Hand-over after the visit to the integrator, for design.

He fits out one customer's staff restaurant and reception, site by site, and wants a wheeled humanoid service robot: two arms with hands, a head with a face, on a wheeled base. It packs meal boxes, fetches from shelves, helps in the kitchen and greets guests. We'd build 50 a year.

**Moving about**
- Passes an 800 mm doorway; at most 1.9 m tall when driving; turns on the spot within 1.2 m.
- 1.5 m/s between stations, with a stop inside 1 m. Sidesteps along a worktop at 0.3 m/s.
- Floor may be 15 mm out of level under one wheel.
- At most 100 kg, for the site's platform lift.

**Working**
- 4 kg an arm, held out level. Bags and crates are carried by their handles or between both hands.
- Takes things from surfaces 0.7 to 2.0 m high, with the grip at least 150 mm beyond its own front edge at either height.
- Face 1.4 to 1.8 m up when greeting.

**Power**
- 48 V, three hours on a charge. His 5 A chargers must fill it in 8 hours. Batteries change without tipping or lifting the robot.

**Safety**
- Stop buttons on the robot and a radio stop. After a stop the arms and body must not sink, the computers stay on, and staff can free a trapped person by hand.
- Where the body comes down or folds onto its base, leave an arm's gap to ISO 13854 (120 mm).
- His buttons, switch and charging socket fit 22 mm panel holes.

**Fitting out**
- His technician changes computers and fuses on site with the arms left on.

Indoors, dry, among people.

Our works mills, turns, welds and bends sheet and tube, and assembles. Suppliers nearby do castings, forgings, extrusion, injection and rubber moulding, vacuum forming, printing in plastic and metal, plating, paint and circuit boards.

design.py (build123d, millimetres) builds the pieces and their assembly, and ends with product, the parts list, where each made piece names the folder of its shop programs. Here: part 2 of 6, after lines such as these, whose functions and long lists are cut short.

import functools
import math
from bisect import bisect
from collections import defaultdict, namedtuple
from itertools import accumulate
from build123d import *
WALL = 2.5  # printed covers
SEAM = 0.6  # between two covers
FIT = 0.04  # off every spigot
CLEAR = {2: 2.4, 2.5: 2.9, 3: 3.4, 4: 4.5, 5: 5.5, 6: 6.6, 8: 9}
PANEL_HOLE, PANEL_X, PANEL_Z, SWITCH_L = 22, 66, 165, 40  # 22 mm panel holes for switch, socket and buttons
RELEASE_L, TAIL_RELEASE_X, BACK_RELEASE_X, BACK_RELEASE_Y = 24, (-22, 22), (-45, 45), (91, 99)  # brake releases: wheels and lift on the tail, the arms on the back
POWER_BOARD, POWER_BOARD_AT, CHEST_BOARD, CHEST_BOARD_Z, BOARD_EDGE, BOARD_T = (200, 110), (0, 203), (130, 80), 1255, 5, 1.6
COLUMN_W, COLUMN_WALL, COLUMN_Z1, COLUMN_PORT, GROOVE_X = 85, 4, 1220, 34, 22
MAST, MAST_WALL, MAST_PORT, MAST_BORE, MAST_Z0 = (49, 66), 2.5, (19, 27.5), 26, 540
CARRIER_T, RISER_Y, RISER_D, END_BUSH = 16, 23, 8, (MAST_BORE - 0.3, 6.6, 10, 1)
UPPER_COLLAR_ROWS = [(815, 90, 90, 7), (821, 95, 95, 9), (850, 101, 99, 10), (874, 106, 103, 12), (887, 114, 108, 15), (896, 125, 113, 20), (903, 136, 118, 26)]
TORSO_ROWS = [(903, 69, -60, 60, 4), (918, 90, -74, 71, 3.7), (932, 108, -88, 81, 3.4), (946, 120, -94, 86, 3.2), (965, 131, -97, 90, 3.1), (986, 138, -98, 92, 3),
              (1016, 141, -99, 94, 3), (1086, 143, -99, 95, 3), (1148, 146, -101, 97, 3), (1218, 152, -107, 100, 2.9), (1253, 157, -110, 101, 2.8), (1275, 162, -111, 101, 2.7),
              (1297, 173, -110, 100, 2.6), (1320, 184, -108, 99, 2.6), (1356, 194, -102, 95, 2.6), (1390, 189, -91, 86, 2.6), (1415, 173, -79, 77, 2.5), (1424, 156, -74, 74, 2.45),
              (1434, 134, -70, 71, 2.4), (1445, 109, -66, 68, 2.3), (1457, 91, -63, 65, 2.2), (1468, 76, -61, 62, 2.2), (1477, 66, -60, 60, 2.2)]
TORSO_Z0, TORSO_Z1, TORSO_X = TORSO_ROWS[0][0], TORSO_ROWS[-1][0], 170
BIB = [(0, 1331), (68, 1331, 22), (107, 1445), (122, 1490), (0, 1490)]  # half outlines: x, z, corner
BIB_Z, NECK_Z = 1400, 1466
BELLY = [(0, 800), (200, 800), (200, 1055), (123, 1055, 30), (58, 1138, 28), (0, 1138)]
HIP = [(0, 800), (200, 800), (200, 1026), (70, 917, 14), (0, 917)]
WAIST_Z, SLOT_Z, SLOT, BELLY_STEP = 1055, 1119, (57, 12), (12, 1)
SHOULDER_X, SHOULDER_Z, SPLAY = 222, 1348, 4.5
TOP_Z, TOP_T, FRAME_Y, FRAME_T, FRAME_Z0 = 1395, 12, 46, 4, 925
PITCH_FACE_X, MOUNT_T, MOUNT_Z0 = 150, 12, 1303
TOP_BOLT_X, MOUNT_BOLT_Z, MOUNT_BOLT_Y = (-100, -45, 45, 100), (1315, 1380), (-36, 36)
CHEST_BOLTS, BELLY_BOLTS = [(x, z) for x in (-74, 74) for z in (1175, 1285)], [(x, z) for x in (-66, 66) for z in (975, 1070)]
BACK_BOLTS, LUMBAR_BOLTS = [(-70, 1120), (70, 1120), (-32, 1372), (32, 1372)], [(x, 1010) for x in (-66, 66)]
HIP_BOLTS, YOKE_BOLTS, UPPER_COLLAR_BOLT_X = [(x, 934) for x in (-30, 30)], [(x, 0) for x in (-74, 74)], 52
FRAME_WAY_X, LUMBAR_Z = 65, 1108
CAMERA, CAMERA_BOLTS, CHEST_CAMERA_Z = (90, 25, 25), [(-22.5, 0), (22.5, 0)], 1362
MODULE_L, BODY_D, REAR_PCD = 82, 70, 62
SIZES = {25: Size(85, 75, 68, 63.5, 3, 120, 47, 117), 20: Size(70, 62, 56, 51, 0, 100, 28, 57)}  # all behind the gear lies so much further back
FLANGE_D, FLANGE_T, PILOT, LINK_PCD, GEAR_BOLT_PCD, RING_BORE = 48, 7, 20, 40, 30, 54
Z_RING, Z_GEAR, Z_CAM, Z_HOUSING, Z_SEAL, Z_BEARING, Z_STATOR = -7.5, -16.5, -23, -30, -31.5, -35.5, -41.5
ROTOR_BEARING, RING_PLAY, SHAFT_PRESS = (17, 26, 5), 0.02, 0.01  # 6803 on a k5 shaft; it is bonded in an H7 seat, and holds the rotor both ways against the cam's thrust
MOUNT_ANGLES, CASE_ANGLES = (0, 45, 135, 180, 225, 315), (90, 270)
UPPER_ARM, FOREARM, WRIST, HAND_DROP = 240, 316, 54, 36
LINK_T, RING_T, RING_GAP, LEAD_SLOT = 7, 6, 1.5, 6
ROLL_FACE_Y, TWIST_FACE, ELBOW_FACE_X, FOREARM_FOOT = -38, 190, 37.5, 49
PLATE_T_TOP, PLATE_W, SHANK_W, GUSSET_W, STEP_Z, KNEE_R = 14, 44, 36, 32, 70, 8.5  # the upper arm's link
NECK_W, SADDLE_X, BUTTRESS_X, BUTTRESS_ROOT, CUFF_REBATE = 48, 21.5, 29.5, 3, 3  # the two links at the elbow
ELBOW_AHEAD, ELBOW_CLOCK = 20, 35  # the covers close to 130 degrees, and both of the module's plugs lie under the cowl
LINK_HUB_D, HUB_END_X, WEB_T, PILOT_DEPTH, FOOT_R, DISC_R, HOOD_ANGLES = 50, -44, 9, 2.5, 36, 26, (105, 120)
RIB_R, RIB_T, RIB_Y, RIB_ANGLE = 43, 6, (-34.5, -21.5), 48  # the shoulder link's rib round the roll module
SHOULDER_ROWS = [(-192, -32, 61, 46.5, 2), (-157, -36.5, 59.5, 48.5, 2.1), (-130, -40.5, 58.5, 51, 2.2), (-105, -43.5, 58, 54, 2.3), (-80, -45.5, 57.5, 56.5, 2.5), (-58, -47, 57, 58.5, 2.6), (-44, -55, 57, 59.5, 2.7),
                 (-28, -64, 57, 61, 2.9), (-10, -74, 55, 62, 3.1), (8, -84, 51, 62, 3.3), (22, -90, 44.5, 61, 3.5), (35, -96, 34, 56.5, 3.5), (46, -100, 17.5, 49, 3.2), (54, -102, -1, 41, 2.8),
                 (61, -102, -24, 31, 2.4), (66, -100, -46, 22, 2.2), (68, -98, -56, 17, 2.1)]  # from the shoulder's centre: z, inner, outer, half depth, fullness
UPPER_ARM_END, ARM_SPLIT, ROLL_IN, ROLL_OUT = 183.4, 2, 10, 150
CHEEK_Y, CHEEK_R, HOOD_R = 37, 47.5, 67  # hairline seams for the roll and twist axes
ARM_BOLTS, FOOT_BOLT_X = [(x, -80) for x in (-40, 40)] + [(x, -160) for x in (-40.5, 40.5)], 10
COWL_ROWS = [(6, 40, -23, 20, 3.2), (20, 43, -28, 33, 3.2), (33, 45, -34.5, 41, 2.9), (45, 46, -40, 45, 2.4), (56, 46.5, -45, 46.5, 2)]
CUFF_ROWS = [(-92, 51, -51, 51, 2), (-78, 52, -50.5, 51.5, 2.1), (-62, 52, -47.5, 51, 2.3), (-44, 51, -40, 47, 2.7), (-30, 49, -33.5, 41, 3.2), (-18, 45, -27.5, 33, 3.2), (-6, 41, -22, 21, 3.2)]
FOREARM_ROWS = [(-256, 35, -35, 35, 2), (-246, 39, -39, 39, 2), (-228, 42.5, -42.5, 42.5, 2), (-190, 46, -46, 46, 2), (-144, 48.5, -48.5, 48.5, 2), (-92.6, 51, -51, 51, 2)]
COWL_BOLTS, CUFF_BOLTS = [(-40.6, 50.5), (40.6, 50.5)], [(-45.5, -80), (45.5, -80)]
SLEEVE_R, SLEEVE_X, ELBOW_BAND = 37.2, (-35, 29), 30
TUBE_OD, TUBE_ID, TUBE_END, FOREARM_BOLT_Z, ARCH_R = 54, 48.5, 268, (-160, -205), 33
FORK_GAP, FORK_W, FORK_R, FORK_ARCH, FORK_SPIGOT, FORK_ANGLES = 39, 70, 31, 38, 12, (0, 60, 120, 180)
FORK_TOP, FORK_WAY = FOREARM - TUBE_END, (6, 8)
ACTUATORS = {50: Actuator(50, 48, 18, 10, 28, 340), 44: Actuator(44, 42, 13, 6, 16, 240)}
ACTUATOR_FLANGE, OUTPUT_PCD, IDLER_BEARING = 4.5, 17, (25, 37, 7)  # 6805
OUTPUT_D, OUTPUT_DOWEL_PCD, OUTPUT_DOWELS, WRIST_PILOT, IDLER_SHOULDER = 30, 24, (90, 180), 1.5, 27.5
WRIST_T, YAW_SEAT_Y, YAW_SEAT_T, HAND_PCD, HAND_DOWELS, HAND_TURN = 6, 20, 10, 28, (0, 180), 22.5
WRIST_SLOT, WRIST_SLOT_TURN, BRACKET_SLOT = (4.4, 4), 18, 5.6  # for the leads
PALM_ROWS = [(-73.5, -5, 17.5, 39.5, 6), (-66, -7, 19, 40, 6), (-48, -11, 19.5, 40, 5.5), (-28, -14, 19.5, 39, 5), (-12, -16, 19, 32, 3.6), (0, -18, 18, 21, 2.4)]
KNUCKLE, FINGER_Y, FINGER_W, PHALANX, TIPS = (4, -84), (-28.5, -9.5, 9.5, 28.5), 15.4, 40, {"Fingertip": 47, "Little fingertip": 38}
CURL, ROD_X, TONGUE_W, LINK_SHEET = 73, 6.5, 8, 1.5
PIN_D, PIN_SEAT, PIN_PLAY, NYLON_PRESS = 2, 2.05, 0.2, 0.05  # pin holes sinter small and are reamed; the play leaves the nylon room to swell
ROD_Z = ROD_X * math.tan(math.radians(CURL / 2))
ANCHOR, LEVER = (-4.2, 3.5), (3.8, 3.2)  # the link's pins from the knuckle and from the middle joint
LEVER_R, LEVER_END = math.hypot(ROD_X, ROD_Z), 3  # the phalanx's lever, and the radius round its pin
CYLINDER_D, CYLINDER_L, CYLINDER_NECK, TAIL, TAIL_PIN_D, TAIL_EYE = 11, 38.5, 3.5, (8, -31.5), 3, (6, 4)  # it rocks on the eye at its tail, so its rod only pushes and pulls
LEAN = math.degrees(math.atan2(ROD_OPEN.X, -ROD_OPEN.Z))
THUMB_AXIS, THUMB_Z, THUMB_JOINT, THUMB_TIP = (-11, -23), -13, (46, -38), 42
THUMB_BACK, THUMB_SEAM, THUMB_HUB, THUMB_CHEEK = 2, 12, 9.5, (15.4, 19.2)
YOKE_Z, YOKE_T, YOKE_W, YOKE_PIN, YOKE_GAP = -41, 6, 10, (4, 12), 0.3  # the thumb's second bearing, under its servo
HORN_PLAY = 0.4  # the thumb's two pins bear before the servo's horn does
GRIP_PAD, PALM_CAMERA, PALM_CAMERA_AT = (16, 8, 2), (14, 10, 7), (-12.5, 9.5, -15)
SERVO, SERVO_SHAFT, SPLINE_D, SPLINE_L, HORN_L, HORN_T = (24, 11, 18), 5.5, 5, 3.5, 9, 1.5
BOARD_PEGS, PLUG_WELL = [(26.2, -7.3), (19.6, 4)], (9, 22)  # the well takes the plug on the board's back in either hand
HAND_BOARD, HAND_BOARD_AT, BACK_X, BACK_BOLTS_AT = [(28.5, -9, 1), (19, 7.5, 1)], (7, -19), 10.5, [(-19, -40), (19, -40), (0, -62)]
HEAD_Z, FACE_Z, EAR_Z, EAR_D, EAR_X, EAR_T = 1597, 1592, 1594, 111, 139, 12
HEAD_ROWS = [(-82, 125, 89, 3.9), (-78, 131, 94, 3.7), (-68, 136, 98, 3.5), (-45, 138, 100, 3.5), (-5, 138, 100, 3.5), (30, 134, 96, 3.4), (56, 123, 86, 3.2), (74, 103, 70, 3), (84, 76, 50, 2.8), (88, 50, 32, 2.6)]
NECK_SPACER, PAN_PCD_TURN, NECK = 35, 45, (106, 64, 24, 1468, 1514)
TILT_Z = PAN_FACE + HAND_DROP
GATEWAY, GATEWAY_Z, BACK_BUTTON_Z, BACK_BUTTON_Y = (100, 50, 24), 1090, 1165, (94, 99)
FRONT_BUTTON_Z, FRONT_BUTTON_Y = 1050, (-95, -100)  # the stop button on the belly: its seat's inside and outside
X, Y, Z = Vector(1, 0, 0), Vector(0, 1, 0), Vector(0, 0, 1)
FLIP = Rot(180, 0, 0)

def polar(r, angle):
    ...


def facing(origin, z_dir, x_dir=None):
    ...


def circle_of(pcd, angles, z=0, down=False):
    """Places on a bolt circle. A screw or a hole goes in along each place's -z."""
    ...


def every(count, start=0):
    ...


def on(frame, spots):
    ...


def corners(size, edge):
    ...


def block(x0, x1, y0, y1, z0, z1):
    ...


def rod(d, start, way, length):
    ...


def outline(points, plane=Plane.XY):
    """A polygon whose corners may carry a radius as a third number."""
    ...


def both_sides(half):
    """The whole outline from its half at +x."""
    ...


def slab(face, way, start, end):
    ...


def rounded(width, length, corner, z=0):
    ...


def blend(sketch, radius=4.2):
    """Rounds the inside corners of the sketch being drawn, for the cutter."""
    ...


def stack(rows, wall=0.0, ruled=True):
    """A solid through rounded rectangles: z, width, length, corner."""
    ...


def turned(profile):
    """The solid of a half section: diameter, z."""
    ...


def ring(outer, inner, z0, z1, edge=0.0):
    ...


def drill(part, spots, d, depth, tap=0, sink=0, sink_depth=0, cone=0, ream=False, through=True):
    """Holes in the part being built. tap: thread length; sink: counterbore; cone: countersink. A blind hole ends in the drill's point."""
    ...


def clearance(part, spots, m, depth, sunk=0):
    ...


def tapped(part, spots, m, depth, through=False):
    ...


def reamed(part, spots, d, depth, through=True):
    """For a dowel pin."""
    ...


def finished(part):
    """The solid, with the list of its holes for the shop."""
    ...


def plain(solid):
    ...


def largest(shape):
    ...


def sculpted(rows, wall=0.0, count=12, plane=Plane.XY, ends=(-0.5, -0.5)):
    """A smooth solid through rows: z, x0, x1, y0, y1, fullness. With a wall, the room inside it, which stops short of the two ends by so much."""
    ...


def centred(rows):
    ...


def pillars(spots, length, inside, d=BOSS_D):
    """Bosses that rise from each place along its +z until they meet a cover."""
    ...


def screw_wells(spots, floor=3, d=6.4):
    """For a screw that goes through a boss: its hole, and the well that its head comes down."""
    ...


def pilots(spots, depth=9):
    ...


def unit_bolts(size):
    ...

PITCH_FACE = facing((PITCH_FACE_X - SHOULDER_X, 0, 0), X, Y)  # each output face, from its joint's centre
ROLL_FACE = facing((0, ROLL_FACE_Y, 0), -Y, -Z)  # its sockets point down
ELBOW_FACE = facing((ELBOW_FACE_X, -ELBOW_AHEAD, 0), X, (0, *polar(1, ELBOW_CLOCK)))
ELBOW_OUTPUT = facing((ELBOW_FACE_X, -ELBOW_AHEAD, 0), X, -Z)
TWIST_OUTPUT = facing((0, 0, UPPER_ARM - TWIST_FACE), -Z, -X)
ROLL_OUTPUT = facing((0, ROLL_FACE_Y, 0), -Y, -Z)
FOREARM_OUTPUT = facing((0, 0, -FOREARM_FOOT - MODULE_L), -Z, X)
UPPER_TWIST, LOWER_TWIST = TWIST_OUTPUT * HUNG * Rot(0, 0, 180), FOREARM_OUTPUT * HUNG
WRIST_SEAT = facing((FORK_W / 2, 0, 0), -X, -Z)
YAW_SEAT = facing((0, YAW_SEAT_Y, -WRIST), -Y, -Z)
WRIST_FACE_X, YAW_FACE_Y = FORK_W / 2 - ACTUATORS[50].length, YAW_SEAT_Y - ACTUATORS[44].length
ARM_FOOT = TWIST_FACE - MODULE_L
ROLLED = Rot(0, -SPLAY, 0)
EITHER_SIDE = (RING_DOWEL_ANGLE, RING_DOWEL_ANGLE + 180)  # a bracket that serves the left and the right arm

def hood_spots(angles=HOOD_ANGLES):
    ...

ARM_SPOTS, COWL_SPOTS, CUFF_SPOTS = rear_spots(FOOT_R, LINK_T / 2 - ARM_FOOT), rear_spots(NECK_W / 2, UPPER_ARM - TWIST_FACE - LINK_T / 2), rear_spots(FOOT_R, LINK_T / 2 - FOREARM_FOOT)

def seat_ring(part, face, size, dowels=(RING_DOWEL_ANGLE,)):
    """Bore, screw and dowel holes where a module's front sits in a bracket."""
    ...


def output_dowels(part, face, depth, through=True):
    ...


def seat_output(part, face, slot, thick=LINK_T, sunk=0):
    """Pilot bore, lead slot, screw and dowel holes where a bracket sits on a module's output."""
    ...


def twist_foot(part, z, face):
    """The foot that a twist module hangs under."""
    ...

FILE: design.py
def make_shoulder_link():
    """From the web a rib follows the roll module's barrel to the ring's first two screws."""
    front, hub = ROLL_FACE_Y + RING_GAP, HUB_END_X - PITCH_FACE.position.X
    wing = [(HUB_END_X - WEB_T, LINK_HUB_D / 2), polar(RIB_R + RIB_T, 180 - RIB_ANGLE)]
    rib = outline([(0, 0), *reversed(wing), *((x, -z) for x, z in wing)])
    with BuildPart() as part:
        add(PITCH_FACE * rod(LINK_HUB_D, (0, 0, 0), Z, hub))
        add(block(HUB_END_X - WEB_T, HUB_END_X, front, 0, -LINK_HUB_D / 2, LINK_HUB_D / 2))
        with BuildSketch(Plane.XZ.offset(-front)) as plate:
            Circle(SIZES[25].d / 2)
            with Locations((HUB_END_X / 2, 0)):
                Rectangle(-HUB_END_X, LINK_HUB_D)
            blend(plate)
        extrude(amount=-RING_T)
        with BuildSketch(Plane.XZ.offset(-RIB_Y[0])) as root:
            Circle(SIZES[25].d / 2)
            add(rib)
            blend(root)
        extrude(amount=RIB_Y[0] - front - RING_T)
        with BuildSketch(Plane.XZ.offset(-RIB_Y[0])):
            add(rib)
            Circle(RIB_R, mode=Mode.SUBTRACT)
        extrude(amount=RIB_Y[0] - RIB_Y[1])
        seat_ring(part, ROLL_FACE, 25, EITHER_SIDE)
        add(PITCH_FACE * rod(PILOT, (0, 0, 0), Z, PILOT_DEPTH), mode=Mode.SUBTRACT)
        drill(part, [PITCH_FACE * FLIP], 16, hub)
        clearance(part, on(PITCH_FACE, circle_of(LINK_PCD, every(6, 30), hub)), 4, hub, sunk=4.2)
        output_dowels(part, PITCH_FACE, 5.5, through=False)
        with BuildSketch(Plane.XZ), Locations((HUB_END_X, 0)):
            SlotOverall(26, LEAD_SLOT)
        extrude(amount=-LINK_HUB_D, mode=Mode.SUBTRACT)
        tapped(part, hood_spots([*HOOD_ANGLES, *(-a for a in HOOD_ANGLES)]), 3, 7)
    return finished(part)


def make_upper_arm_link():
    """Its plate runs outside the shoulder's hood, and below the hood deepens to a gusset on the foot."""
    inner, outer, sole = ROLL_FACE_Y, ROLL_FACE_Y - PLATE_T_TOP, LINK_T - ARM_FOOT
    side = [(outer, DISC_R + 1), (outer, 20 - STEP_Z, 40), (outer + LINK_T, -ARM_FOOT), (FOOT_R + 1, -ARM_FOOT), (FOOT_R + 1, sole), (inner, sole, KNEE_R), (inner, DISC_R + 1)]
    gusset = [(inner - 1, sole - 1), (0, sole - 1), (0, sole), (-13, sole, 10), (inner, -STEP_Z, 10), (inner, 10 - STEP_Z), (inner - 1, 10 - STEP_Z)]
    with BuildPart() as part:
        with BuildSketch(Plane.XZ.offset(-outer)):
            Circle(DISC_R)
            add(outline(both_sides([(SHANK_W / 2, -ARM_FOOT), (SHANK_W / 2, -STEP_Z - 12, 30), (PLATE_W / 2, 10 - STEP_Z, 30), (DISC_R, 0)])))
        extrude(amount=-PLATE_T_TOP)
        with BuildSketch(Plane.XY.offset(-ARM_FOOT)) as foot:
            Circle(FOOT_R)
            Rectangle(SHANK_W, -ROLL_FACE_Y, align=(Align.CENTER, Align.MAX))
            add(outline(both_sides([(24, 26), (14, FOOT_R, 3)])))
            blend(foot)
        extrude(amount=LINK_T + KNEE_R)
        add(slab(outline(side, Plane.YZ), X, -FOOT_R - 1, FOOT_R + 1), mode=Mode.INTERSECT)
        add(slab(outline(gusset, Plane.YZ), X, -GUSSET_W / 2, GUSSET_W / 2))
        seat_output(part, ROLL_OUTPUT, 64, PLATE_T_TOP, sunk=4.2)
        twist_foot(part, -ARM_FOOT, Pos(0, 0, -UPPER_ARM) * UPPER_TWIST)
    return finished(part)


def make_elbow_link():
    """Between the plate and the ring it is a thick saddle that follows the module's barrel."""
    top, outer, half = UPPER_ARM - TWIST_FACE, ELBOW_FACE_X - RING_GAP, NECK_W / 2
    with BuildPart() as part:
        with BuildSketch(Plane.YZ.offset(outer)) as cheek:
            with Locations((-ELBOW_AHEAD, 0)):
                Circle(BODY_D / 2)
            add(outline([(-half, top), (-half, 0), (13, 5), (half, 32, 20), (half, top)]))
            blend(cheek)
        extrude(amount=SADDLE_X - outer)
        add([rod(BODY_D + 1, (0, -ELBOW_AHEAD, 0), X, outer - RING_T), block(0, outer - RING_T, -60, 60, -60, 20), block(0, outer - RING_T, -60, -half, -60, 60)], mode=Mode.SUBTRACT)
        extrude(outline([(outer, -half), (outer, half), (-half, half, 9), (-half, -half, 9)], Plane.XY.offset(top)), LINK_T, -Z)
        seat_ring(part, ELBOW_FACE, 20)
        seat_output(part, TWIST_OUTPUT, 18)
        tapped(part, COWL_SPOTS, 3, 4.5)
    return finished(part)


def make_forearm_link():
    """Below the module's barrel a buttress with a round root joins cheek and foot. The cheek's back edge runs straight, and is rebated outside for the cuff."""
    front, back, knee = -15, 20, LINK_T + 6 - FOREARM_FOOT
    y, z = polar(DISC_R, 20)  # where the back edge runs into the disc
    with BuildPart() as part:
        for edge, rebate in (([(8, -21), (DISC_R - ELBOW_AHEAD - 0.5, 4)], 0), ([(y - ELBOW_AHEAD, z)], CUFF_REBATE)):
            with BuildSketch(Plane.YZ.offset(BUTTRESS_X)) as cheek:
                with Locations((-ELBOW_AHEAD, 0)):
                    Circle(DISC_R)
                add(outline([(-ELBOW_AHEAD - 18, -18), (-ELBOW_AHEAD - 3, -32), (front, knee), (front, -FOREARM_FOOT), (back, -FOREARM_FOOT), (back, knee), *edge]))
                blend(cheek)
            extrude(amount=ELBOW_FACE_X + LINK_T - rebate - BUTTRESS_X)
        add(ELBOW_OUTPUT * Rot(0, 0, 180) * turned([(0, 0), (BODY_D + 3, 0, BUTTRESS_ROOT), (BODY_D + 3, -ELBOW_FACE_X), (0, -ELBOW_FACE_X)]), mode=Mode.SUBTRACT)
        with BuildSketch(Plane.XY.offset(-FOREARM_FOOT)) as foot:
            Circle(FOOT_R)
            with Locations((BUTTRESS_X - 3.6, 0)):
                Rectangle(FOOT_R, 2 * FOOT_R, align=(Align.MIN, Align.CENTER), mode=Mode.SUBTRACT)  # the cutter passes beside the buttress
            Polygon((0, front), (ELBOW_FACE_X, front), (ELBOW_FACE_X, back), (0, back), align=None)
            add(outline(both_sides([(24, 26), (14, FOOT_R, 3)])))
            blend(foot, 3.2)
        extrude(amount=LINK_T)
        seat_output(part, ELBOW_OUTPUT, 50)
        add(ELBOW_OUTPUT * block(0, FOOT_R, -LEAD_SLOT / 2, LEAD_SLOT / 2, -BUTTRESS_ROOT, 0), mode=Mode.SUBTRACT)  # the lead's slot runs on through the root
        twist_foot(part, -FOREARM_FOOT, LOWER_TWIST)
    return finished(part)


def fork_spots(z):
    return [facing((*polar(TUBE_OD / 2, a), z), (*polar(1, a), 0)) for a in FORK_ANGLES]


def forearm_spots():
    return [facing((0, TUBE_OD / 2, z), Y) for z in FOREARM_BOLT_Z]


def make_forearm_tube():
    top = -FOREARM_FOOT - MODULE_L
    with BuildPart() as part:
        add(turned([(PILOT + 1, top), (TUBE_OD - 1, top), (TUBE_OD, top - 0.5), (TUBE_OD, 0.3 - TUBE_END), (TUBE_OD - 0.6, -TUBE_END), (TUBE_ID + 1, -TUBE_END), (TUBE_ID, 0.5 - TUBE_END),
                    (TUBE_ID, top - LINK_T), (PILOT, top - LINK_T), (PILOT, top - 0.5)]))
        clearance(part, circle_of(LINK_PCD, every(6, 30), top), 4, LINK_T)
        output_dowels(part, FOREARM_OUTPUT, LINK_T)
        clearance(part, fork_spots(FORK_SPIGOT / 2 - TUBE_END), 4, 4)
        tapped(part, forearm_spots(), 3, 4, through=True)
    return finished(part)


def fork_profile():
    """The cone and the spigot, which are turned."""
    wide, spigot, end = TUBE_OD + 44, TUBE_ID - FIT, FORK_TOP + FORK_SPIGOT
    return [(0, -FORK_R - 1), (wide, -FORK_R - 1), (wide, FORK_TOP - 25), (TUBE_OD, FORK_TOP - 3), (TUBE_OD, FORK_TOP), (spigot, FORK_TOP), (spigot, end - 0.5), (spigot - 1, end), (0, end)]


def make_wrist_fork():
    with BuildPart() as part:
        with BuildSketch(Plane.YZ):
            Circle(FORK_R)
            Polygon((-FORK_R, 0), (FORK_R, 0), (TUBE_OD / 2, 30), (TUBE_OD / 2, FORK_TOP), (-TUBE_OD / 2, FORK_TOP), (-TUBE_OD / 2, 30), align=None)
        extrude(amount=FORK_W / 2, both=True)
        add(rod(TUBE_OD, (0, 0, FORK_TOP), Z, FORK_SPIGOT))
        add(turned(fork_profile()), mode=Mode.INTERSECT)
        with BuildSketch(Plane.XZ) as gap:
            with BuildLine():
                Polyline((-FORK_GAP / 2, 33), (-FORK_GAP / 2, -40), (FORK_GAP / 2, -40), (FORK_GAP / 2, 33))
                ThreePointArc((FORK_GAP / 2, 33), (0, FORK_ARCH), (-FORK_GAP / 2, 33))
            make_face()
            fillet(gap.vertices().group_by(Axis.Y)[-1], 8.5)
        extrude(amount=40, both=True, mode=Mode.SUBTRACT)
        add([WRIST_SEAT * rod(ACTUATORS[50].d, (0, 0, 0), Z, FORK_W / 2), rod(IDLER_BEARING[1] + RING_PLAY, (-FORK_W / 2, 0, 0), X, FORK_W / 2)], mode=Mode.SUBTRACT)
        drill(part, [Pos(*FORK_WAY, FORK_TOP + FORK_SPIGOT)], 6, 27)  # lead
        for side in (WRIST_SEAT, Rot(0, 0, 180) * WRIST_SEAT):
            tapped(part, on(side, circle_of(ACTUATORS[50].d + 6, every(4, 45), down=True)), 3, 7)
        tapped(part, [spot * Pos(0, 0, (TUBE_ID - FIT - TUBE_OD) / 2) for spot in fork_spots(FORK_TOP + FORK_SPIGOT / 2)], 4, 7)
    return finished(part)


def make_wrist_cap():
    """Holds the idler bearing in; z = 0 is its seat."""
    d = ACTUATORS[50].d
    with BuildPart() as part:
        add(turned([(0, -ACTUATOR_FLANGE), (d + 9, -ACTUATOR_FLANGE), (d + 12, 1.5 - ACTUATOR_FLANGE), (d + 12, 0), (IDLER_BEARING[1] - 0.1, 0), (IDLER_BEARING[1] - 0.1, 6), (IDLER_BEARING[1] - 1.1, 6.5),
                    (32, 6.5), (32, 0), (0, 0)]))
        clearance(part, circle_of(d + 6, every(4, 45)), 3, ACTUATOR_FLANGE)
    return finished(part)


WRIST_FACE = facing((WRIST_FACE_X, 0, 0), -X, -Z) * Rot(0, 0, WRIST_SLOT_TURN)
IDLER_END = WRIST_FACE_X + FORK_W / 2 - 6.5


def make_wrist_link():
    d = ACTUATORS[44].d
    with BuildPart() as part:
        with BuildSketch(Plane.YZ.offset(WRIST_FACE_X + WRIST_PILOT)) as cheek:
            Circle(ACTUATORS[50].d / 2)
            inner = YAW_SEAT_Y - YAW_SEAT_T
            Polygon((-20, -15), (-12, -35), (inner, -35), (inner, -40), (YAW_SEAT_Y, -40), (YAW_SEAT_Y, -15), align=None)
            blend(cheek)
        extrude(amount=-WRIST_T - WRIST_PILOT)
        add([WRIST_FACE * rod(IDLER_BEARING[0] + SHAFT_PRESS, (0, 0, 0), Z, IDLER_END), WRIST_FACE * rod(IDLER_SHOULDER, (0, 0, 0), Z, IDLER_END - IDLER_BEARING[2])])
        with BuildSketch(Plane.XZ.offset(-YAW_SEAT_Y)) as seat:
            with Locations((0, -WRIST)):
                Circle(d / 2 + 6)
            Polygon((WRIST_FACE_X - WRIST_T, -26), (WRIST_FACE_X - WRIST_T, -40), (0, -40), (0, -26), align=None)
            blend(seat)
        extrude(amount=YAW_SEAT_T)
        add(YAW_SEAT * rod(d, (0, 0, 0), Z, 40), mode=Mode.SUBTRACT)
        add(WRIST_FACE * rod(OUTPUT_D, (0, 0, 0), -Z, WRIST_PILOT), mode=Mode.SUBTRACT)  # centres it on the actuator's output
        add(WRIST_FACE * slab(rounded(46, WRIST_SLOT[0], 2.1), Z, -WRIST_PILOT, WRIST_SLOT[1]).moved(Pos(21, 0)), mode=Mode.SUBTRACT)
        drill(part, [WRIST_FACE * Pos(0, 0, IDLER_END)], 8, IDLER_END)
        clearance(part, on(WRIST_FACE, circle_of(OUTPUT_PCD, every(4, 45), IDLER_END)), 3, IDLER_END, sunk=IDLER_END - 10)
        reamed(part, on(WRIST_FACE, circle_of(OUTPUT_DOWEL_PCD, OUTPUT_DOWELS, down=True)), 3, 4.5, through=False)
        tapped(part, on(YAW_SEAT, circle_of(d + 6, every(4, 45), down=True)), 3, YAW_SEAT_T + 1)
    return finished(part)


YAW_FACE = facing((0, YAW_FACE_Y, 0), -Y, -Z)


def neck_spots():
    return [facing((-18, y, WRIST_T / 2 - HAND_DROP), -X) for y in (-13, 0)]


def make_hand_bracket(pcd=HAND_PCD):
    """An angle from a small actuator's output to a foot under it. The neck has its twin."""
    with BuildPart() as part:
        with BuildSketch(Plane.XZ.offset(-YAW_FACE_Y)) as cheek:
            Circle(DISC_R)
            Rectangle(36, HAND_DROP, align=(Align.CENTER, Align.MAX))
            blend(cheek)
        extrude(amount=WRIST_T)
        with BuildSketch(Plane.XY.offset(-HAND_DROP)):
            add(outline(both_sides([(18, YAW_FACE_Y), (18, 21, 9)])))
        extrude(amount=WRIST_T)
        add(YAW_FACE * slab(rounded(30, BRACKET_SLOT, 2.7), Z, 0, WRIST_T).moved(Pos(13, 0)), mode=Mode.SUBTRACT)  # leads
        drill(part, [YAW_FACE * Pos(0, 0, WRIST_T)], 8, WRIST_T)
        clearance(part, on(YAW_FACE, circle_of(OUTPUT_PCD, every(4, 45), WRIST_T)), 3, WRIST_T)
        reamed(part, on(YAW_FACE, circle_of(OUTPUT_DOWEL_PCD, OUTPUT_DOWELS, WRIST_T)), 3, WRIST_T)
        drill(part, [Pos(0, 0, -HAND_DROP) * FLIP], 10, WRIST_T)
        clearance(part, circle_of(pcd, every(4, 45), -HAND_DROP, down=True), 3, WRIST_T)
        reamed(part, circle_of(*((OUTPUT_DOWEL_PCD, (0, 90)) if pcd == OUTPUT_PCD else (HAND_PCD, HAND_DOWELS)), -HAND_DROP, down=True), 3, WRIST_T)
        if pcd == OUTPUT_PCD:
            tapped(part, neck_spots(), 3, 7)
    return finished(part)


# ---------------------------------------------------------------- Arm covers

@functools.cache
def shoulder_skin(wall=0.0):
    """The left shoulder and upper arm; its top runs on into the torso."""
    return sculpted([(z, x0, x1, -deep, deep, n) for z, x0, x1, deep, n in SHOULDER_ROWS], wall, 30)


@functools.cache
def shoulder_shell():
    ends = block(TORSO_X + 1 - SHOULDER_X, 100, -100, 100, -300, 100) & ROLLED * block(-100, 100, -100, 100, -UPPER_ARM_END, 100)
    return largest((shoulder_skin() & ends) - shoulder_skin(WALL))


def make_shoulder_hood():
    raised = Rot(0, -ROLL_OUT, 0) * block(-100, CHEEK_R + SEAM, -80, 80, -150, 0)  # where the arm's cheeks reach
    top = block(-60, 0, -70, 70, 12, 80) - rod(2 * (CHEEK_R + SEAM), (0, -80, 0), Y, 160) - raised
    band = rod(2 * HOOD_R, (0, -CHEEK_Y, 0), Y, 2 * CHEEK_Y).fuse(block(-60, 0, -CHEEK_Y, CHEEK_Y, 0, 80)) - block(-70, 20, -40, 40, -80, 20)
    with BuildPart() as part:
        add(shoulder_shell())
        add([(block(-46, -2, y, y + 2, 25, 70) - rod(2 * CHEEK_R - 6, (0, -80, 0), Y, 160)) & shoulder_skin(1) for y in (-CHEEK_Y, CHEEK_Y - 2)])
        add(pillars(hood_spots(), 40, shoulder_skin(1), 9))
        add(band.fuse(top), mode=Mode.INTERSECT)
        add(screw_wells(hood_spots(), d=6), mode=Mode.SUBTRACT)
    return finished(part)


def split_spots(bolts, way):
    return [facing((x, ARM_SPLIT, z), way) for x, z in bolts]


def front_half(shell, inside, bolts, place=Pos()):
    """An arm cover's front, with the bosses that the screws from the back go into."""
    with BuildPart() as part:
        add(shell & block(-100, 100, -100, ARM_SPLIT, -300, 100))
        add(pillars(on(place, split_spots(bolts, -Y)), 12, inside))
        add([place * block(*sorted((x, 1.4 * x)), -8, ARM_SPLIT, z - 1, z + 1) & inside for x, z in bolts])
        add(pilots(on(place, split_spots(bolts, -Y))), mode=Mode.SUBTRACT)
    return finished(part)


def back_half(shell, inside, bolts, foot, place=Pos()):
    """An arm cover's back, which is screwed to the foot of its link."""
    spots = on(place, split_spots(bolts, Y) + foot)
    with BuildPart() as part:
        add(shell & block(-100, 100, ARM_SPLIT, 100, -300, 100))
        add(pillars(spots, 60, inside, 8.6))
        add(screw_wells(spots), mode=Mode.SUBTRACT)
    return finished(part)


@functools.cache
def upper_arm_shell():
    cheeks = rod(2 * CHEEK_R, (0, -70, 0), Y, 140).fuse(ROLLED * block(-60, CHEEK_R, -70, 70, -80, 0)) - block(-80, 80, -CHEEK_Y - SEAM, CHEEK_Y + SEAM, -90, 90)
    below = block(-80, 100, -70, 70, -300, -20) - rod(2 * (HOOD_R + SEAM), (0, -80, 0), Y, 160)
    return largest(shoulder_shell() & cheeks.fuse(below))


def make_upper_arm_front():
    return front_half(upper_arm_shell(), shoulder_skin(1), ARM_BOLTS, ROLLED)


def make_upper_arm_back():
    return back_half(upper_arm_shell(), shoulder_skin(1), ARM_BOLTS, ARM_SPOTS, ROLLED)


def elbow_shell(rows):
    """The shell of a cover beside the elbow, and the room that its bosses fill."""
    barrel = rod(2 * (SLEEVE_R + SEAM), (-60, -ELBOW_AHEAD, 0), X, 120)
    return largest(sculpted(centred(rows)) - sculpted(centred(rows), 2) - barrel), sculpted(centred(rows), 0.8)


def make_cowl_front():
    return front_half(*elbow_shell(COWL_ROWS), COWL_BOLTS)


def make_cowl_back():
    return back_half(*elbow_shell(COWL_ROWS), COWL_BOLTS, COWL_SPOTS)


def make_cuff_front():
    return front_half(*elbow_shell(CUFF_ROWS), CUFF_BOLTS)


def make_cuff_back():
    return back_half(*elbow_shell(CUFF_ROWS), CUFF_BOLTS, CUFF_SPOTS)


def make_elbow_guard():
    """Fills the gap between the barrel and the two covers that swing round it; its axis is z."""
    with BuildPart() as part:
        add(ring(2 * SLEEVE_R, BODY_D + 0.2, *SLEEVE_X, 0.8))
        add(block(0, 50, -ELBOW_BAND / 2, ELBOW_BAND / 2, -50, 50), mode=Mode.SUBTRACT)
        add(block(-50, NECK_W / 2 - ELBOW_AHEAD + 1, -50, -19, SADDLE_X - 0.5, 50), mode=Mode.SUBTRACT)  # the link's saddle
    return finished(part)


def make_forearm_cover():
    rows, end = centred(FOREARM_ROWS), FOREARM_ROWS[0][0]
    arch = lambda r: rod(2 * r, (0, -8, end + 1), -Y, 60)
    with BuildPart() as part:
        add(sculpted(rows))
        add(sculpted([(z, x0 - 1.6, x1 + 1.6, y0 - 1.6, y1 + 1.6, n) for z, x0, x1, y0, y1, n in rows]) & arch(ARCH_R + 6))  # bead round the arch
        add(sculpted(rows, WALL), mode=Mode.SUBTRACT)
        add(ring(110, TUBE_OD + 0.6, FOREARM_BOLT_Z[1] - 1, FOREARM_BOLT_Z[1] + 1) & sculpted(rows, 1))
        add(pillars(forearm_spots(), 40, sculpted(rows, 1), 9))
        add(screw_wells(forearm_spots()), mode=Mode.SUBTRACT)
        add(arch(ARCH_R), mode=Mode.SUBTRACT)
    return finished(part)


# ---------------------------------------------------------------- Hand

THUMB_ROOT = Pos(*THUMB_AXIS, THUMB_Z) * Rot(0, 0, 180 - HAND_TURN)  # x runs out along the thumb
SWING_SERVO = Pos(*THUMB_AXIS, THUMB_Z - 0.5) * Rot(0, 0, 90)
BEND_SERVO = facing((THUMB_JOINT[0], -5, THUMB_JOINT[1]), -Y, (-1, 0, 1))
SWING_HORN, BEND_HORN = THUMB_ROOT * Pos(0, 0, -0.5), BEND_SERVO * Rot(0, 0, 146)
CAMERA_SEAT = facing(PALM_CAMERA_AT, (-1, 0, -1), Y)  # it looks at what the fingers close on
YOKE_LUG = Pos(*THUMB_AXIS, YOKE_Z - YOKE_GAP - YOKE_T) * FLIP
THUMB_PAD = Pos(0.8, 1.5, -27) * Rot(0, -109, 0)


def across(d, x, z, half=50):
    return rod(d, (x, -half, z), Y, 2 * half)


def cross_holes(part, points, d, half):
    reamed(part, [facing((x, -half, z), -Y) for x, z in points], d, 2 * half)


def finger_pad(length):
    return Pos(-5.9, 0, 14 - length) * Rot(0, -83, 0)


def pad_seat(place):
    return place * slab(rounded(GRIP_PAD[0] + 0.2, GRIP_PAD[1] + 0.2, 3.1), Z, 0, 6)


def make_grip_pad():
    with BuildPart() as part:
        extrude(rounded(*GRIP_PAD[:2], 3), GRIP_PAD[2], Z)
    return finished(part)


def side_view(points, half):
    return slab(outline(points, Plane.XZ), Y, -half, half)


def servo_room(play=0.0):
    return block(-SERVO_SHAFT - play, SERVO[0] - SERVO_SHAFT + play, -SERVO[1] / 2 - play, SERVO[1] / 2 + play, -SERVO[2] - play, 0)


def make_servo_case():
    with BuildPart() as part:
        add(servo_room())
        fillet(part.edges().filter_by(Axis.Z), 1.5)
        add(rod(SPLINE_D + 0.1, (0, 0, -6), Z, 6), mode=Mode.SUBTRACT)
    return finished(part)


def horn(play=0.0):
    """The servo's shaft and its metal arm, which lies in a pocket of what it turns."""
    return rod(SPLINE_D + play, (0, 0, -5.9), Z, 5.9 + SPLINE_L) + slab(rounded(HORN_L + play, 4 + play, 1.9).moved(Pos(HORN_L / 2, 0)), Z, 0.5 - 5 * play, SPLINE_L)


def socket():
    """For the servo's horn and the screw in its middle."""
    floor = SPLINE_L + HORN_T
    return horn(0.1) + turned([(0, 0), (CLEAR[2], 0), (CLEAR[2], floor), (4.4, floor), (4.4, floor + 4), (0, floor + 4)])


def make_servo_shaft():
    with BuildPart() as part:
        add(horn())
        tapped(part, [Pos(0, 0, SPLINE_L)], 2, 5.5)
    return finished(part)


def make_cylinder():
    """z = 0 is the eye at its tail."""
    d, width = TAIL_EYE
    with BuildPart() as part:
        add(ring(CYLINDER_D, 0, -CYLINDER_L, -CYLINDER_NECK, 0.5))
        add([across(d, 0, 0, width / 2), block(-d / 2, d / 2, -width / 2, width / 2, -CYLINDER_NECK, 0)])
        add([rod(4.1, (0, 0, -CYLINDER_L), Z, 22), across(TAIL_PIN_D + 0.05, 0, 0)], mode=Mode.SUBTRACT)
    return finished(part)


def make_cylinder_rod():
    """z = 0 is its eye."""
    with BuildPart() as part:
        add(rod(4, (0, 0, -2.2), Z, 32))
        add(across(PIN_D, 0, 0), mode=Mode.SUBTRACT)
    return finished(part)


@functools.cache
def palm_skin():
    return sculpted([(z, x0, x1, -half, half, n) for z, x0, x1, half, n in PALM_ROWS])

@functools.cache
def palm_room():
    wide, eye, reach = CYLINDER_D / 2 + 0.3, TAIL_EYE[1] / 2 + 0.3, TAIL_EYE[0] / 2 + 0.5
    rocking = Rot(0, -LEAN - 0.5, 0) * (slab(rounded(CYLINDER_D + 2, 2 * wide, wide - 0.1), Z, -CYLINDER_L - 0.4, 0.4 - CYLINDER_NECK) + slab(rounded(6.4, 4.8, 2.3), Z, -CYLINDER_L - 6, -CYLINDER_L))
    tail = [block(-reach, reach, -eye, eye, -reach, reach), block(BACK_X - TAIL[0], 5.5, -wide, wide, -reach - 0.5, reach)]  # for its eye and its lead
    board = slab(outline(both_sides([(30, -28.5), (20, -11)]), Plane.YZ), X, HAND_BOARD_AT[0], 16)
    under = slab(outline(both_sides([(26, -26.5), (18, -13)]), Plane.YZ), X, HAND_BOARD_AT[0] - 3.5, HAND_BOARD_AT[0])
    well = block(HAND_BOARD_AT[0] - PLUG_WELL[0], HAND_BOARD_AT[0], -PLUG_WELL[1] / 2, PLUG_WELL[1] / 2, -24, -13)
    return board.fuse(under, well, *(Pos(TAIL[0], y, TAIL[1]) * room for y in FINGER_Y for room in (rocking, *tail)))


def back_spots(way):
    return [facing((BACK_X, y, z), way) for y, z in BACK_BOLTS_AT]


def hand_spots():
    return circle_of(HAND_PCD, every(4, 45 - HAND_TURN))


def hand_dowels():
    return circle_of(HAND_PCD, [a - HAND_TURN for a in HAND_DOWELS])


def make_palm():
    x, z = KNUCKLE
    lug = [(x - 8, z + 11), (x - 7.5, z + 1, 3), (x - 2, z - 4.5, 3), (x + 5, z - 3, 3), (x + 9, z + 11)]
    with BuildPart() as part:
        add(palm_skin())
        add([Pos(0, y) * side_view(lug, 1.5) for y in (-38, -19, 0, 19, 38)])
        add([rod(13, (*THUMB_AXIS, 0), -Z, 3), CAMERA_SEAT * slab(rounded(PALM_CAMERA[0] + 4, PALM_CAMERA[1] + 4, 4.5), Z, -3, PALM_CAMERA[2] - 0.5)])  # lug for the thumb's pivot, brow for the camera
        add(rod(YOKE_W + 1, (*THUMB_AXIS, YOKE_Z), -Z, YOKE_GAP + YOKE_T))  # lug for the thumb's yoke
        add(block(BACK_X, 40, -50, 50, -100, -10), mode=Mode.SUBTRACT)
        add(palm_room(), mode=Mode.SUBTRACT)
        add([Pos(TAIL[0], y, TAIL[1]) * block(0, 5, -CYLINDER_D / 2 - 0.3, CYLINDER_D / 2 + 0.3, -CYLINDER_L - 0.4, 0.4 - CYLINDER_NECK) for y in FINGER_Y], mode=Mode.SUBTRACT)  # the cylinders come in from the back
        reamed(part, [facing((TAIL[0], s * 39.5, TAIL[1]), Y * s) for s in (-1, 1)], TAIL_PIN_D + 0.05, 33.5)
        add(across(TAIL_PIN_D + 0.3, *TAIL, 6), mode=Mode.SUBTRACT)
        pins = [(x, z), (x + ANCHOR[0], z + ANCHOR[1])]
        reamed(part, [facing((u, s * 39.5, v), Y * s) for u, v in pins for s in (-1, 1)], PIN_SEAT, 22)
        add([across(PIN_D + 0.3, *p, 2) for p in pins], mode=Mode.SUBTRACT)  # the middle lug only spaces the fingers
        add(Pos(*THUMB_AXIS) * slab(outline([(8, 11), (-30, 11), (-30, -30), (8, -30)]), Z, THUMB_Z - 0.5, THUMB_Z + THUMB_HUB + 0.5), mode=Mode.SUBTRACT)  # room for the thumb's hub
        add(Pos(*THUMB_AXIS) * slab(outline([(-6, 19), (-30, 19), (-30, -30), (12, -30), (12, -7), (-6, -7)]), Z, -70, THUMB_Z), mode=Mode.SUBTRACT)  # and for its swing
        add(Pos(*THUMB_AXIS, YOKE_Z) * block(-30, YOKE_W / 2 + 0.5, -30, 8.5, -YOKE_GAP, YOKE_T + YOKE_GAP), mode=Mode.SUBTRACT)  # and for its yoke
        add(YOKE_LUG * rod(YOKE_PIN[0] + 1, (0, 0, 0), Z, 20), mode=Mode.SUBTRACT)  # the yoke's pin goes in here
        add([SWING_SERVO * Pos(0, y) * servo_room(0.1) for y in (0, 5)], mode=Mode.SUBTRACT)
        add([rod(8, (0, 0, 1), -Z, 24), rod(8, (0, 0, -19), X, 12), rod(4, (0, -9, -22), -X, 8), rod(4, (0, -9, -22), X, 10)], mode=Mode.SUBTRACT)  # leads
        add([spot * rod(4, (0, 0, -7.5), Z, 8) for spot in hand_spots()], mode=Mode.SUBTRACT)
        add([spot * rod(1.7, (0, 0, 0), Z, 7) for spot in back_spots(-X)], mode=Mode.SUBTRACT)
        add([CAMERA_SEAT * slab(rounded(PALM_CAMERA[0] + 0.2, PALM_CAMERA[1] + 0.2, 2.5), Z, 0, 12), Pos(PALM_CAMERA_AT) * block(-2, 17, -4, 4, -2, 2)], mode=Mode.SUBTRACT)
        reamed(part, [Pos(*THUMB_AXIS)], 6 - NYLON_PRESS, 3)
        reamed(part, [YOKE_LUG], YOKE_PIN[0] + 0.05, YOKE_T)
        reamed(part, hand_dowels(), 3, 5, through=False)
    return finished(part)


def make_hand_back():
    with BuildPart() as part:
        add(palm_skin())
        add(block(BACK_X, 40, -50, 50, -100, -10.2), mode=Mode.INTERSECT)
        add(palm_room(), mode=Mode.SUBTRACT)
        add([rod(2, (HAND_BOARD_AT[0] + BOARD_T, s * y, HAND_BOARD_AT[1] + z), X, 8) for y, z in BOARD_PEGS for s in (-1, 1)])  # they clamp the board on its ledge
        add([spot * turned([(0, -1), (2.6, -1), (2.6, 4), (4.8, 4), (4.8, 20), (0, 20)]) for spot in back_spots(X)], mode=Mode.SUBTRACT)
    return finished(part)


def make_phalanx():
    """From the knuckle at the origin to the middle joint."""
    lever = Rot(0, -CURL / 2, 0)
    with BuildPart() as part:
        add(side_view([(-3, 3.2, 2.5), (4, 3.2), (8, -2, 3), (7.5, -PHALANX - 5.5, 5.4), (-5.5, -PHALANX - 5.5, 5.4), (-6.5, -14, 6), (-3, -7, 3)], FINGER_W / 2))
        add(lever * side_view([(2, -6), (LEVER_R + LEVER_END, -LEVER_END, 2.5), (LEVER_R + LEVER_END, LEVER_END, 2.5), (3.5, 4.2, 1), (2, 3)], FINGER_W / 2))
        add(Pos(2.2, 0) * slab(rounded(17.6, FINGER_W, 3), Z, -60, 20), mode=Mode.INTERSECT)
        add([block(-10, 20, -2.3, 2.3, -10, 20), block(-10, 5, -1.2, 1.2, -PHALANX, 0), block(-10, 20, -TONGUE_W / 2 - 0.3, TONGUE_W / 2 + 0.3, -60, 9 - PHALANX)], mode=Mode.SUBTRACT)
        cross_holes(part, [(0, 0), (ROD_X, ROD_Z)], PIN_D + PIN_PLAY, FINGER_W / 2)
        cross_holes(part, [(0, -PHALANX)], PIN_SEAT, FINGER_W / 2)
    return finished(part)


def make_fingertip(length):
    """From the middle joint at the origin."""
    rows = [(-length, -6.5, -3.5, -2, 2, 2), (2 - length, -8, -1, -4.5, 4.5, 2.2), (8 - length, -8.5, 2, -6.3, 6.3, 2.5), (-22, -6.5, 5.5, -7.2, 7.2, 3), (-8.5, -5.8, 7, -7.5, 7.5, 3.4)]
    with BuildPart() as part:
        add(sculpted(rows, count=9))
        add(side_view([(-4, -10), (6, -10), (7, 6.4, 3), (-4, 4, 3.5)], TONGUE_W / 2))
        add(block(-10, 10, -1.1, 1.1, -8, 10), mode=Mode.SUBTRACT)
        add(pad_seat(finger_pad(length)), mode=Mode.SUBTRACT)
        cross_holes(part, [(0, 0)], PIN_D + PIN_PLAY, TONGUE_W / 2)
        cross_holes(part, [LEVER], PIN_SEAT, TONGUE_W / 2)
    return finished(part)


LINK_REACH = Vector(LEVER[0] - ANCHOR[0], 0, LEVER[1] - PHALANX - ANCHOR[1])


def make_finger_link():
    with BuildPart() as part:
        with BuildSketch():
            with Locations((LINK_REACH.length / 2, 0)):
                Rectangle(LINK_REACH.length, 2.4)
            with Locations((0, 0), (LINK_REACH.length, 0)):
                Circle(2.4)
        extrude(amount=LINK_SHEET)
        drill(part, [Pos(x, 0, LINK_SHEET) for x in (0, LINK_REACH.length)], PIN_D + 0.1, LINK_SHEET, ream=True)
    return finished(part)


def make_thumb_root():
    """It swings on a pin over its servo and on another under it; the servo's horn floats in a slot and gives torque alone."""
    (x, z), low, spline = THUMB_JOINT, YOKE_Z - THUMB_Z, (SPLINE_D + HORN_PLAY) / 2
    along = facing((0, 5, 0), (x, 0, z), Y)
    with BuildPart() as part:
        add(Pos(0, 5) * side_view([(10, 8), (23, 8, 8), (52, -17, 20), (x + 11.5, z - 0.5, 7), (x, z - 12, 7), (10, -15, 3)], 10))
        add(along * slab(rounded(20, 36, 5).moved(Pos(0, THUMB_BACK)), Z, -20, 90), mode=Mode.INTERSECT)
        add([along * block(s * 10 - 0.5, s * 10 + 0.5, THUMB_SEAM, THUMB_SEAM + 0.8, -20, 90) for s in (-1, 1)], mode=Mode.SUBTRACT)  # seams beside its crowned back
        add([rod(13, (0, 0, 0), Z, THUMB_HUB), block(0, 13, -5, 6.5, 0, 8)])
        add([rod(YOKE_W, (0, 0, low), Z, YOKE_T), side_view([(0, low), (26, low), (10, -12), (10, low + YOKE_T, 2), (0, low + YOKE_T)], YOKE_W / 2 - 0.5)])
        add([horn(HORN_PLAY), block(-10, 0, -spline, spline, 0, SPLINE_L), BEND_SERVO * servo_room(0.1)], mode=Mode.SUBTRACT)
        add(rod(3, (x - 12, 4, z + 12), (-1, 0, 1), 36), mode=Mode.SUBTRACT)  # lead
        reamed(part, [Pos(0, 0, THUMB_HUB)], 6 + PIN_PLAY, 3.2, through=False)
        reamed(part, [Pos(0, 0, low) * FLIP], YOKE_PIN[0] + PIN_PLAY, YOKE_T)
        reamed(part, [facing((x, 15, z), Y)], 3 + PIN_PLAY, 2)
    return finished(part)


def make_thumb_tip():
    """From the thumb's joint at the origin. One cheek slides over the servo's horn, the other bears on a pin."""
    rows = [(-THUMB_TIP, 4.5, 8.5, 0, 5, 2), (2 - THUMB_TIP, 2.5, 11, -3, 8, 2.2), (10 - THUMB_TIP, 1, 12, -6, 10, 2.5), (-22, -2.5, 11.5, -8.5, 11, 3), (-11, -6.5, 10.5, -10.5, 13, 3.4)]
    cheek, (inner, outer) = outline([(-3.5, -13), (7.5, -13), (7, 7, 6), (-7, 7, 6)], Plane.XZ), THUMB_CHEEK
    seat = Pos(-THUMB_JOINT[0], 0, -THUMB_JOINT[1]) * BEND_HORN
    with BuildPart() as part:
        add(sculpted(rows, count=9))
        add([slab(cheek, Y, -10, -5.5), slab(cheek, Y, inner, outer), slab(outline([(5, -11), (outer, -11), (outer, -14, 2), (5, -24)], Plane.YZ), X, -1, 7)])
        add([seat * socket(), seat * block(-10, 0, -SPLINE_D / 2 - 0.05, SPLINE_D / 2 + 0.05, 0, SPLINE_L), pad_seat(THUMB_PAD)], mode=Mode.SUBTRACT)
        reamed(part, [facing((0, outer, 0), Y)], 3 - NYLON_PRESS, outer - inner)
    return finished(part)


def make_hand_board():
    with BuildPart() as part:
        extrude(outline(both_sides(HAND_BOARD)), BOARD_T, Z)
    return finished(part)


def make_board(size, holes):
    with BuildPart() as part:
        with BuildSketch():
            RectangleRounded(*size, 2)
            with Locations(holes):
                Circle(1.6, mode=Mode.SUBTRACT)
        extrude(amount=BOARD_T)
    return finished(part)


# ---------------------------------------------------------------- Torso frame

MOUNT_X0 = PITCH_FACE_X + Z_RING
MOUNT_X1 = MOUNT_X0 + MOUNT_T
MAST_PORTS = corners((2 * MAST_PORT[0], 2 * MAST_PORT[1]), 0)
COLUMN_PORTS = corners((2 * COLUMN_PORT, 2 * COLUMN_PORT), 0)
FRAME_BOLTS = [(x, TOP_Z + TOP_T / 2) for x in TOP_BOLT_X] + [(s * (MOUNT_X0 + MOUNT_T / 2), z) for s in (-1, 1) for z in MOUNT_BOLT_Z]
CHEST_BOARD_HOLES = corners(CHEST_BOARD, BOARD_EDGE)
CHEST_BOARD_BOLTS = [(x, CHEST_BOARD_Z + z) for x, z in CHEST_BOARD_HOLES]
GATEWAY_BOLTS = [(-x, GATEWAY_Z + z) for x, z in unit_bolts(GATEWAY)]


def pan_spots(z):
    return circle_of(ACTUATORS[44].d + 6, every(4, PAN_PCD_TURN), z)


def make_top_plate():
    top = TOP_Z + TOP_T
    with BuildPart() as part:
        with BuildSketch(Plane.XY.offset(TOP_Z)):
            add(outline(both_sides([(MOUNT_X1 - 8, -FRAME_Y), (MOUNT_X1, 6 - FRAME_Y), (MOUNT_X1, FRAME_Y - 6), (MOUNT_X1 - 8, FRAME_Y)])))
            with Locations((-112, 0), (112, 0)):
                RectangleRounded(44, 54, 8, mode=Mode.SUBTRACT)
            with Locations((0, RISER_Y)):
                RectangleRounded(26, 14, 6.5, mode=Mode.SUBTRACT)
        extrude(amount=TOP_T)
        clearance(part, [Pos(*p, top) for p in MAST_PORTS], 6, TOP_T)
        clearance(part, [Pos(s * (MOUNT_X0 + MOUNT_T / 2), y * 0.6, top) for s in (-1, 1) for y in MOUNT_BOLT_Y], 4, TOP_T, sunk=4.5)
        tapped(part, pan_spots(top) + [Pos(*p, top) for p in YOKE_BOLTS], 3, TOP_T, through=True)
        tapped(part, [facing((x, s * FRAME_Y, TOP_Z + TOP_T / 2), Y * s) for s in (-1, 1) for x in TOP_BOLT_X], 5, 9)
    return finished(part)


def make_shoulder_mount():
    """z = 0 is the face that the module sits on; y points up."""
    low, top = MOUNT_Z0 - SHOULDER_Z, TOP_Z - SHOULDER_Z
    with BuildPart() as part:
        with BuildSketch():
            add(outline(both_sides([(FRAME_Y, low, 4), (FRAME_Y, top)])))
            Circle(RING_BORE / 2, mode=Mode.SUBTRACT)
        extrude(amount=MOUNT_T)
        clearance(part, circle_of(SIZES[25].pcd, MOUNT_ANGLES, MOUNT_T), 3, MOUNT_T, sunk=3.2)
        reamed(part, circle_of(SIZES[25].pcd, EITHER_SIDE, MOUNT_T), 3, MOUNT_T)
        tapped(part, [facing((s * FRAME_Y, z - SHOULDER_Z, MOUNT_T / 2), X * s) for s in (-1, 1) for z in MOUNT_BOLT_Z], 5, 8)
        tapped(part, [facing((y * 0.6, top, MOUNT_T / 2), Y) for y in MOUNT_BOLT_Y], 4, 9.5)
    return finished(part)


def frame_plate(part):
    """The outline that the front and the back plate share; y is the height above the floor."""
    with BuildSketch() as flat:
        add(outline(both_sides([(40, FRAME_Z0, 6), (76, 965, 12), (84, 1160), (84, 1295, 12), (MOUNT_X1, MOUNT_Z0, 4), (MOUNT_X1, TOP_Z - 6, 4), (118, TOP_Z + TOP_T, 6)])))
        with Locations((0, 1020), (0, 1160)):
            RectangleRounded(90, 100, 14, mode=Mode.SUBTRACT)
        with Locations((-112, 1348), (112, 1348)):
            RectangleRounded(44, 50, 10, mode=Mode.SUBTRACT)
        with Locations((-FRAME_WAY_X, SHOULDER_Z), (FRAME_WAY_X, SHOULDER_Z)):
            RectangleRounded(30, 40, 7, mode=Mode.SUBTRACT)  # leads
    extrude(flat.sketch, FRAME_T)
    clearance(part, [Pos(*p, FRAME_T) for p in FRAME_BOLTS], 5, FRAME_T)


def make_front_plate():
    with BuildPart() as part:
        frame_plate(part)
        clearance(part, [Pos(*p, FRAME_T) for p in CHEST_BOLTS + BELLY_BOLTS + [(x, CHEST_CAMERA_Z) for x, _ in CAMERA_BOLTS]], 3, FRAME_T)
    return finished(part)


def make_back_plate():
    with BuildPart() as part:
        frame_plate(part)
        drill(part, [Pos(*p, FRAME_T) for p in CHEST_BOLTS + BELLY_BOLTS], 9, FRAME_T)  # for the driver
        clearance(part, [Pos(*p, FRAME_T) for p in GATEWAY_BOLTS], 3, FRAME_T)
        tapped(part, [Pos(*p, FRAME_T) for p in BACK_BOLTS + LUMBAR_BOLTS + HIP_BOLTS + CHEST_BOARD_BOLTS], 3, FRAME_T, through=True)
    return finished(part)


def make_camera():
    with BuildPart() as part:
        with BuildSketch():
            SlotOverall(*CAMERA[:2])
        extrude(amount=CAMERA[2])
        with Locations([(x, 0, CAMERA[2]) for x in (-32, -12, 18, 32)]):
            Cylinder(4, 2, mode=Mode.SUBTRACT)
        tapped(part, [Pos(*p) * FLIP for p in CAMERA_BOLTS], 3, 7)
    return finished(part)


# ---------------------------------------------------------------- Torso covers

SLANT = Rot(-17, 0, 0) * Pos(0, 0, -1250)  # the chest leans in the printer


@functools.cache
def torso_skin(wall=0.0):
    return sculpted(centred(TORSO_ROWS), wall, count=40)


@functools.cache
def torso_shell():
    return largest((torso_skin() - torso_skin(WALL)) & block(-TORSO_X, TORSO_X, -200, 200, 800, 1600))


def panel(half, y0=-200, y1=200, grow=0.0):
    face = outline(both_sides(half), Plane.XZ)
    return slab(Face(face.outer_wire().offset_2d(grow)) if grow else face, Y, y0, y1)


def frame_spots(points, side):
    return [facing((x, side * (FRAME_Y + FRAME_T), z), Y * side) for x, z in points]


def make_chest():
    with BuildPart() as part:
        add(torso_shell())
        add(block(-200, 200, -200, -SEAM / 2, WAIST_Z - 10, 1500), mode=Mode.INTERSECT)
        add([panel(BIB), panel(BELLY, grow=SEAM)], mode=Mode.SUBTRACT)
        add(pillars(frame_spots(CHEST_BOLTS, -1), 80, torso_skin(1), 10))
        add(pilots(frame_spots(CHEST_BOLTS, -1), 11), mode=Mode.SUBTRACT)
    return plain(SLANT * largest(part.part))


def make_back():
    with BuildPart() as part:
        add(torso_shell())
        add(block(-200, 200, SEAM / 2, 200, LUMBAR_Z + SEAM, 1500), mode=Mode.INTERSECT)
        add(panel(BIB) & block(-200, 200, -200, 200, BIB_Z, 1500), mode=Mode.SUBTRACT)
        add(pillars(frame_spots(BACK_BOLTS, 1), 80, torso_skin(1), 10))
        add(screw_wells(frame_spots(BACK_BOLTS, 1)), mode=Mode.SUBTRACT)
        add(rod(40, (0, BACK_BUTTON_Y[0], BACK_BUTTON_Z), Y, BACK_BUTTON_Y[1] - BACK_BUTTON_Y[0]))  # flat seat of the upper stop button
        add([rod(32, (x, BACK_RELEASE_Y[0], BACK_BUTTON_Z), Y, BACK_RELEASE_Y[1] - BACK_RELEASE_Y[0]) for x in BACK_RELEASE_X])  # and of the arms' releases
        add([rod(PANEL_HOLE + 0.3, (x, 80, BACK_BUTTON_Z), Y, 40) for x in (0, *BACK_RELEASE_X)], mode=Mode.SUBTRACT)
        add([slab(rounded(80, 4, 1.9).moved(Pos(0, 1230 + 10 * k)).rotate(Axis.X, 90), Y, 80, 120) for k in range(6)], mode=Mode.SUBTRACT)  # vents
    return finished(part)


def make_chest_window():
    """Smoked, like the face and the bay's band: it looks black, and the camera behind sees through it."""
    with BuildPart() as part:
        add(torso_shell())
        add(panel(BIB, y1=0) & block(-200, 200, -200, 0, 1300, BIB_Z), mode=Mode.INTERSECT)
    return finished(part)


def yoke_spots():
    return [Pos(*p, TOP_Z + TOP_T) for p in YOKE_BOLTS]


def make_yoke():
    """The dark collar round the neck."""
    dish = panel([(0, NECK_Z), (54, NECK_Z, 12), (67, TORSO_Z1 + 3), (0, TORSO_Z1 + 3)])
    with BuildPart() as part:
        add(torso_shell())
        add(panel(BIB, grow=-SEAM) & block(-200, 200, -200, 200, BIB_Z + SEAM, 1500), mode=Mode.INTERSECT)
        add(torso_skin(1) & block(-200, 200, -200, 200, NECK_Z - WALL, TORSO_Z1))
        add(pillars(yoke_spots(), 80, torso_skin(1), 10))
        add([dish, rod(ACTUATORS[44].d + 2, (0, 0, BIB_Z), Z, 100), *screw_wells(yoke_spots())], mode=Mode.SUBTRACT)
    return finished(part)


def slot_light():
    return slab(rounded(*SLOT, SLOT[1] / 2 - 0.1).moved(Pos(0, SLOT_Z)).rotate(Axis.X, 90), Y, -102, -90)


def make_slot_light():
    return plain(slot_light())


def make_belly():
    with BuildPart() as part:
        add(torso_shell())
        add(panel(BELLY, y1=-SEAM / 2), mode=Mode.INTERSECT)
        add([panel(HIP, grow=SEAM), slot_light()], mode=Mode.SUBTRACT)
        add(panel(HIP, y1=0, grow=BELLY_STEP[0]) - torso_skin(BELLY_STEP[1]), mode=Mode.SUBTRACT)  # a stepped band along its lower edges
        add(pillars(frame_spots(BELLY_BOLTS, -1), 80, torso_skin(1), 10))
        add(pilots(frame_spots(BELLY_BOLTS, -1), 11), mode=Mode.SUBTRACT)
        add(rod(40, (0, FRONT_BUTTON_Y[0], FRONT_BUTTON_Z), -Y, FRONT_BUTTON_Y[0] - FRONT_BUTTON_Y[1]))  # flat seat of the front stop button
        add(rod(PANEL_HOLE + 0.3, (0, -80, FRONT_BUTTON_Z), -Y, 40), mode=Mode.SUBTRACT)
    return finished(part)


def make_lumbar():
    with BuildPart() as part:
        add(torso_shell())
        add(block(-200, 200, SEAM / 2, 200, 800, LUMBAR_Z), mode=Mode.INTERSECT)
        add(panel([(0, 800), (200, 800), (200, 1026), (102, 944, 14), (0, 944)], grow=SEAM), mode=Mode.SUBTRACT)
        add(pillars(frame_spots(LUMBAR_BOLTS, 1), 80, torso_skin(1), 10))
        add(screw_wells(frame_spots(LUMBAR_BOLTS, 1)), mode=Mode.SUBTRACT)
    return finished(part)


def column_way(play):
    return slab(rounded(COLUMN_W + 2 * play, COLUMN_W + 2 * play, 5 + play), Z, 100, 1200)


def upper_collar_spots(way):
    return [facing((x, 0, TORSO_Z0), way) for x in (-UPPER_COLLAR_BOLT_X, UPPER_COLLAR_BOLT_X)]


def make_hip():
    with BuildPart() as part:
        add(torso_shell())
        add(panel(HIP).fuse(block(-102, 102, SEAM / 2, 200, 800, 944)), mode=Mode.INTERSECT)
        add(torso_skin(1) & block(-200, 200, -200, 200, TORSO_Z0, TORSO_Z0 + 3))
        add(pillars(frame_spots(HIP_BOLTS, 1), 60, torso_skin(1), 10))
        add([column_way(2), *screw_wells(frame_spots(HIP_BOLTS, 1)), *screw_wells(upper_collar_spots(Z))], mode=Mode.SUBTRACT)
    return finished(part)


def make_upper_collar():
    with BuildPart() as part:
        add(stack(UPPER_COLLAR_ROWS, ruled=False))
        add([column_way(0.8), *pilots(upper_collar_spots(-Z), 8)], mode=Mode.SUBTRACT)
    return finished(part)


# ---------------------------------------------------------------- Neck and head

HEAD_PLANE = Plane((0, 0, HEAD_Z), -X, Y)
NECK_FRAME = Pos(0, 0, TILT_Z) * Rot(0, 0, -90)  # the neck bracket's place
TILT_SEAT = NECK_FRAME * Pos(0, 0, WRIST) * YAW_SEAT


@functools.cache
def head_skin(wall=0.0):
    return sculpted([(y, -w, w, -h, h, n) for y, w, h, n in HEAD_ROWS], wall, 20, HEAD_PLANE, (6 if wall > 2 else wall, wall))
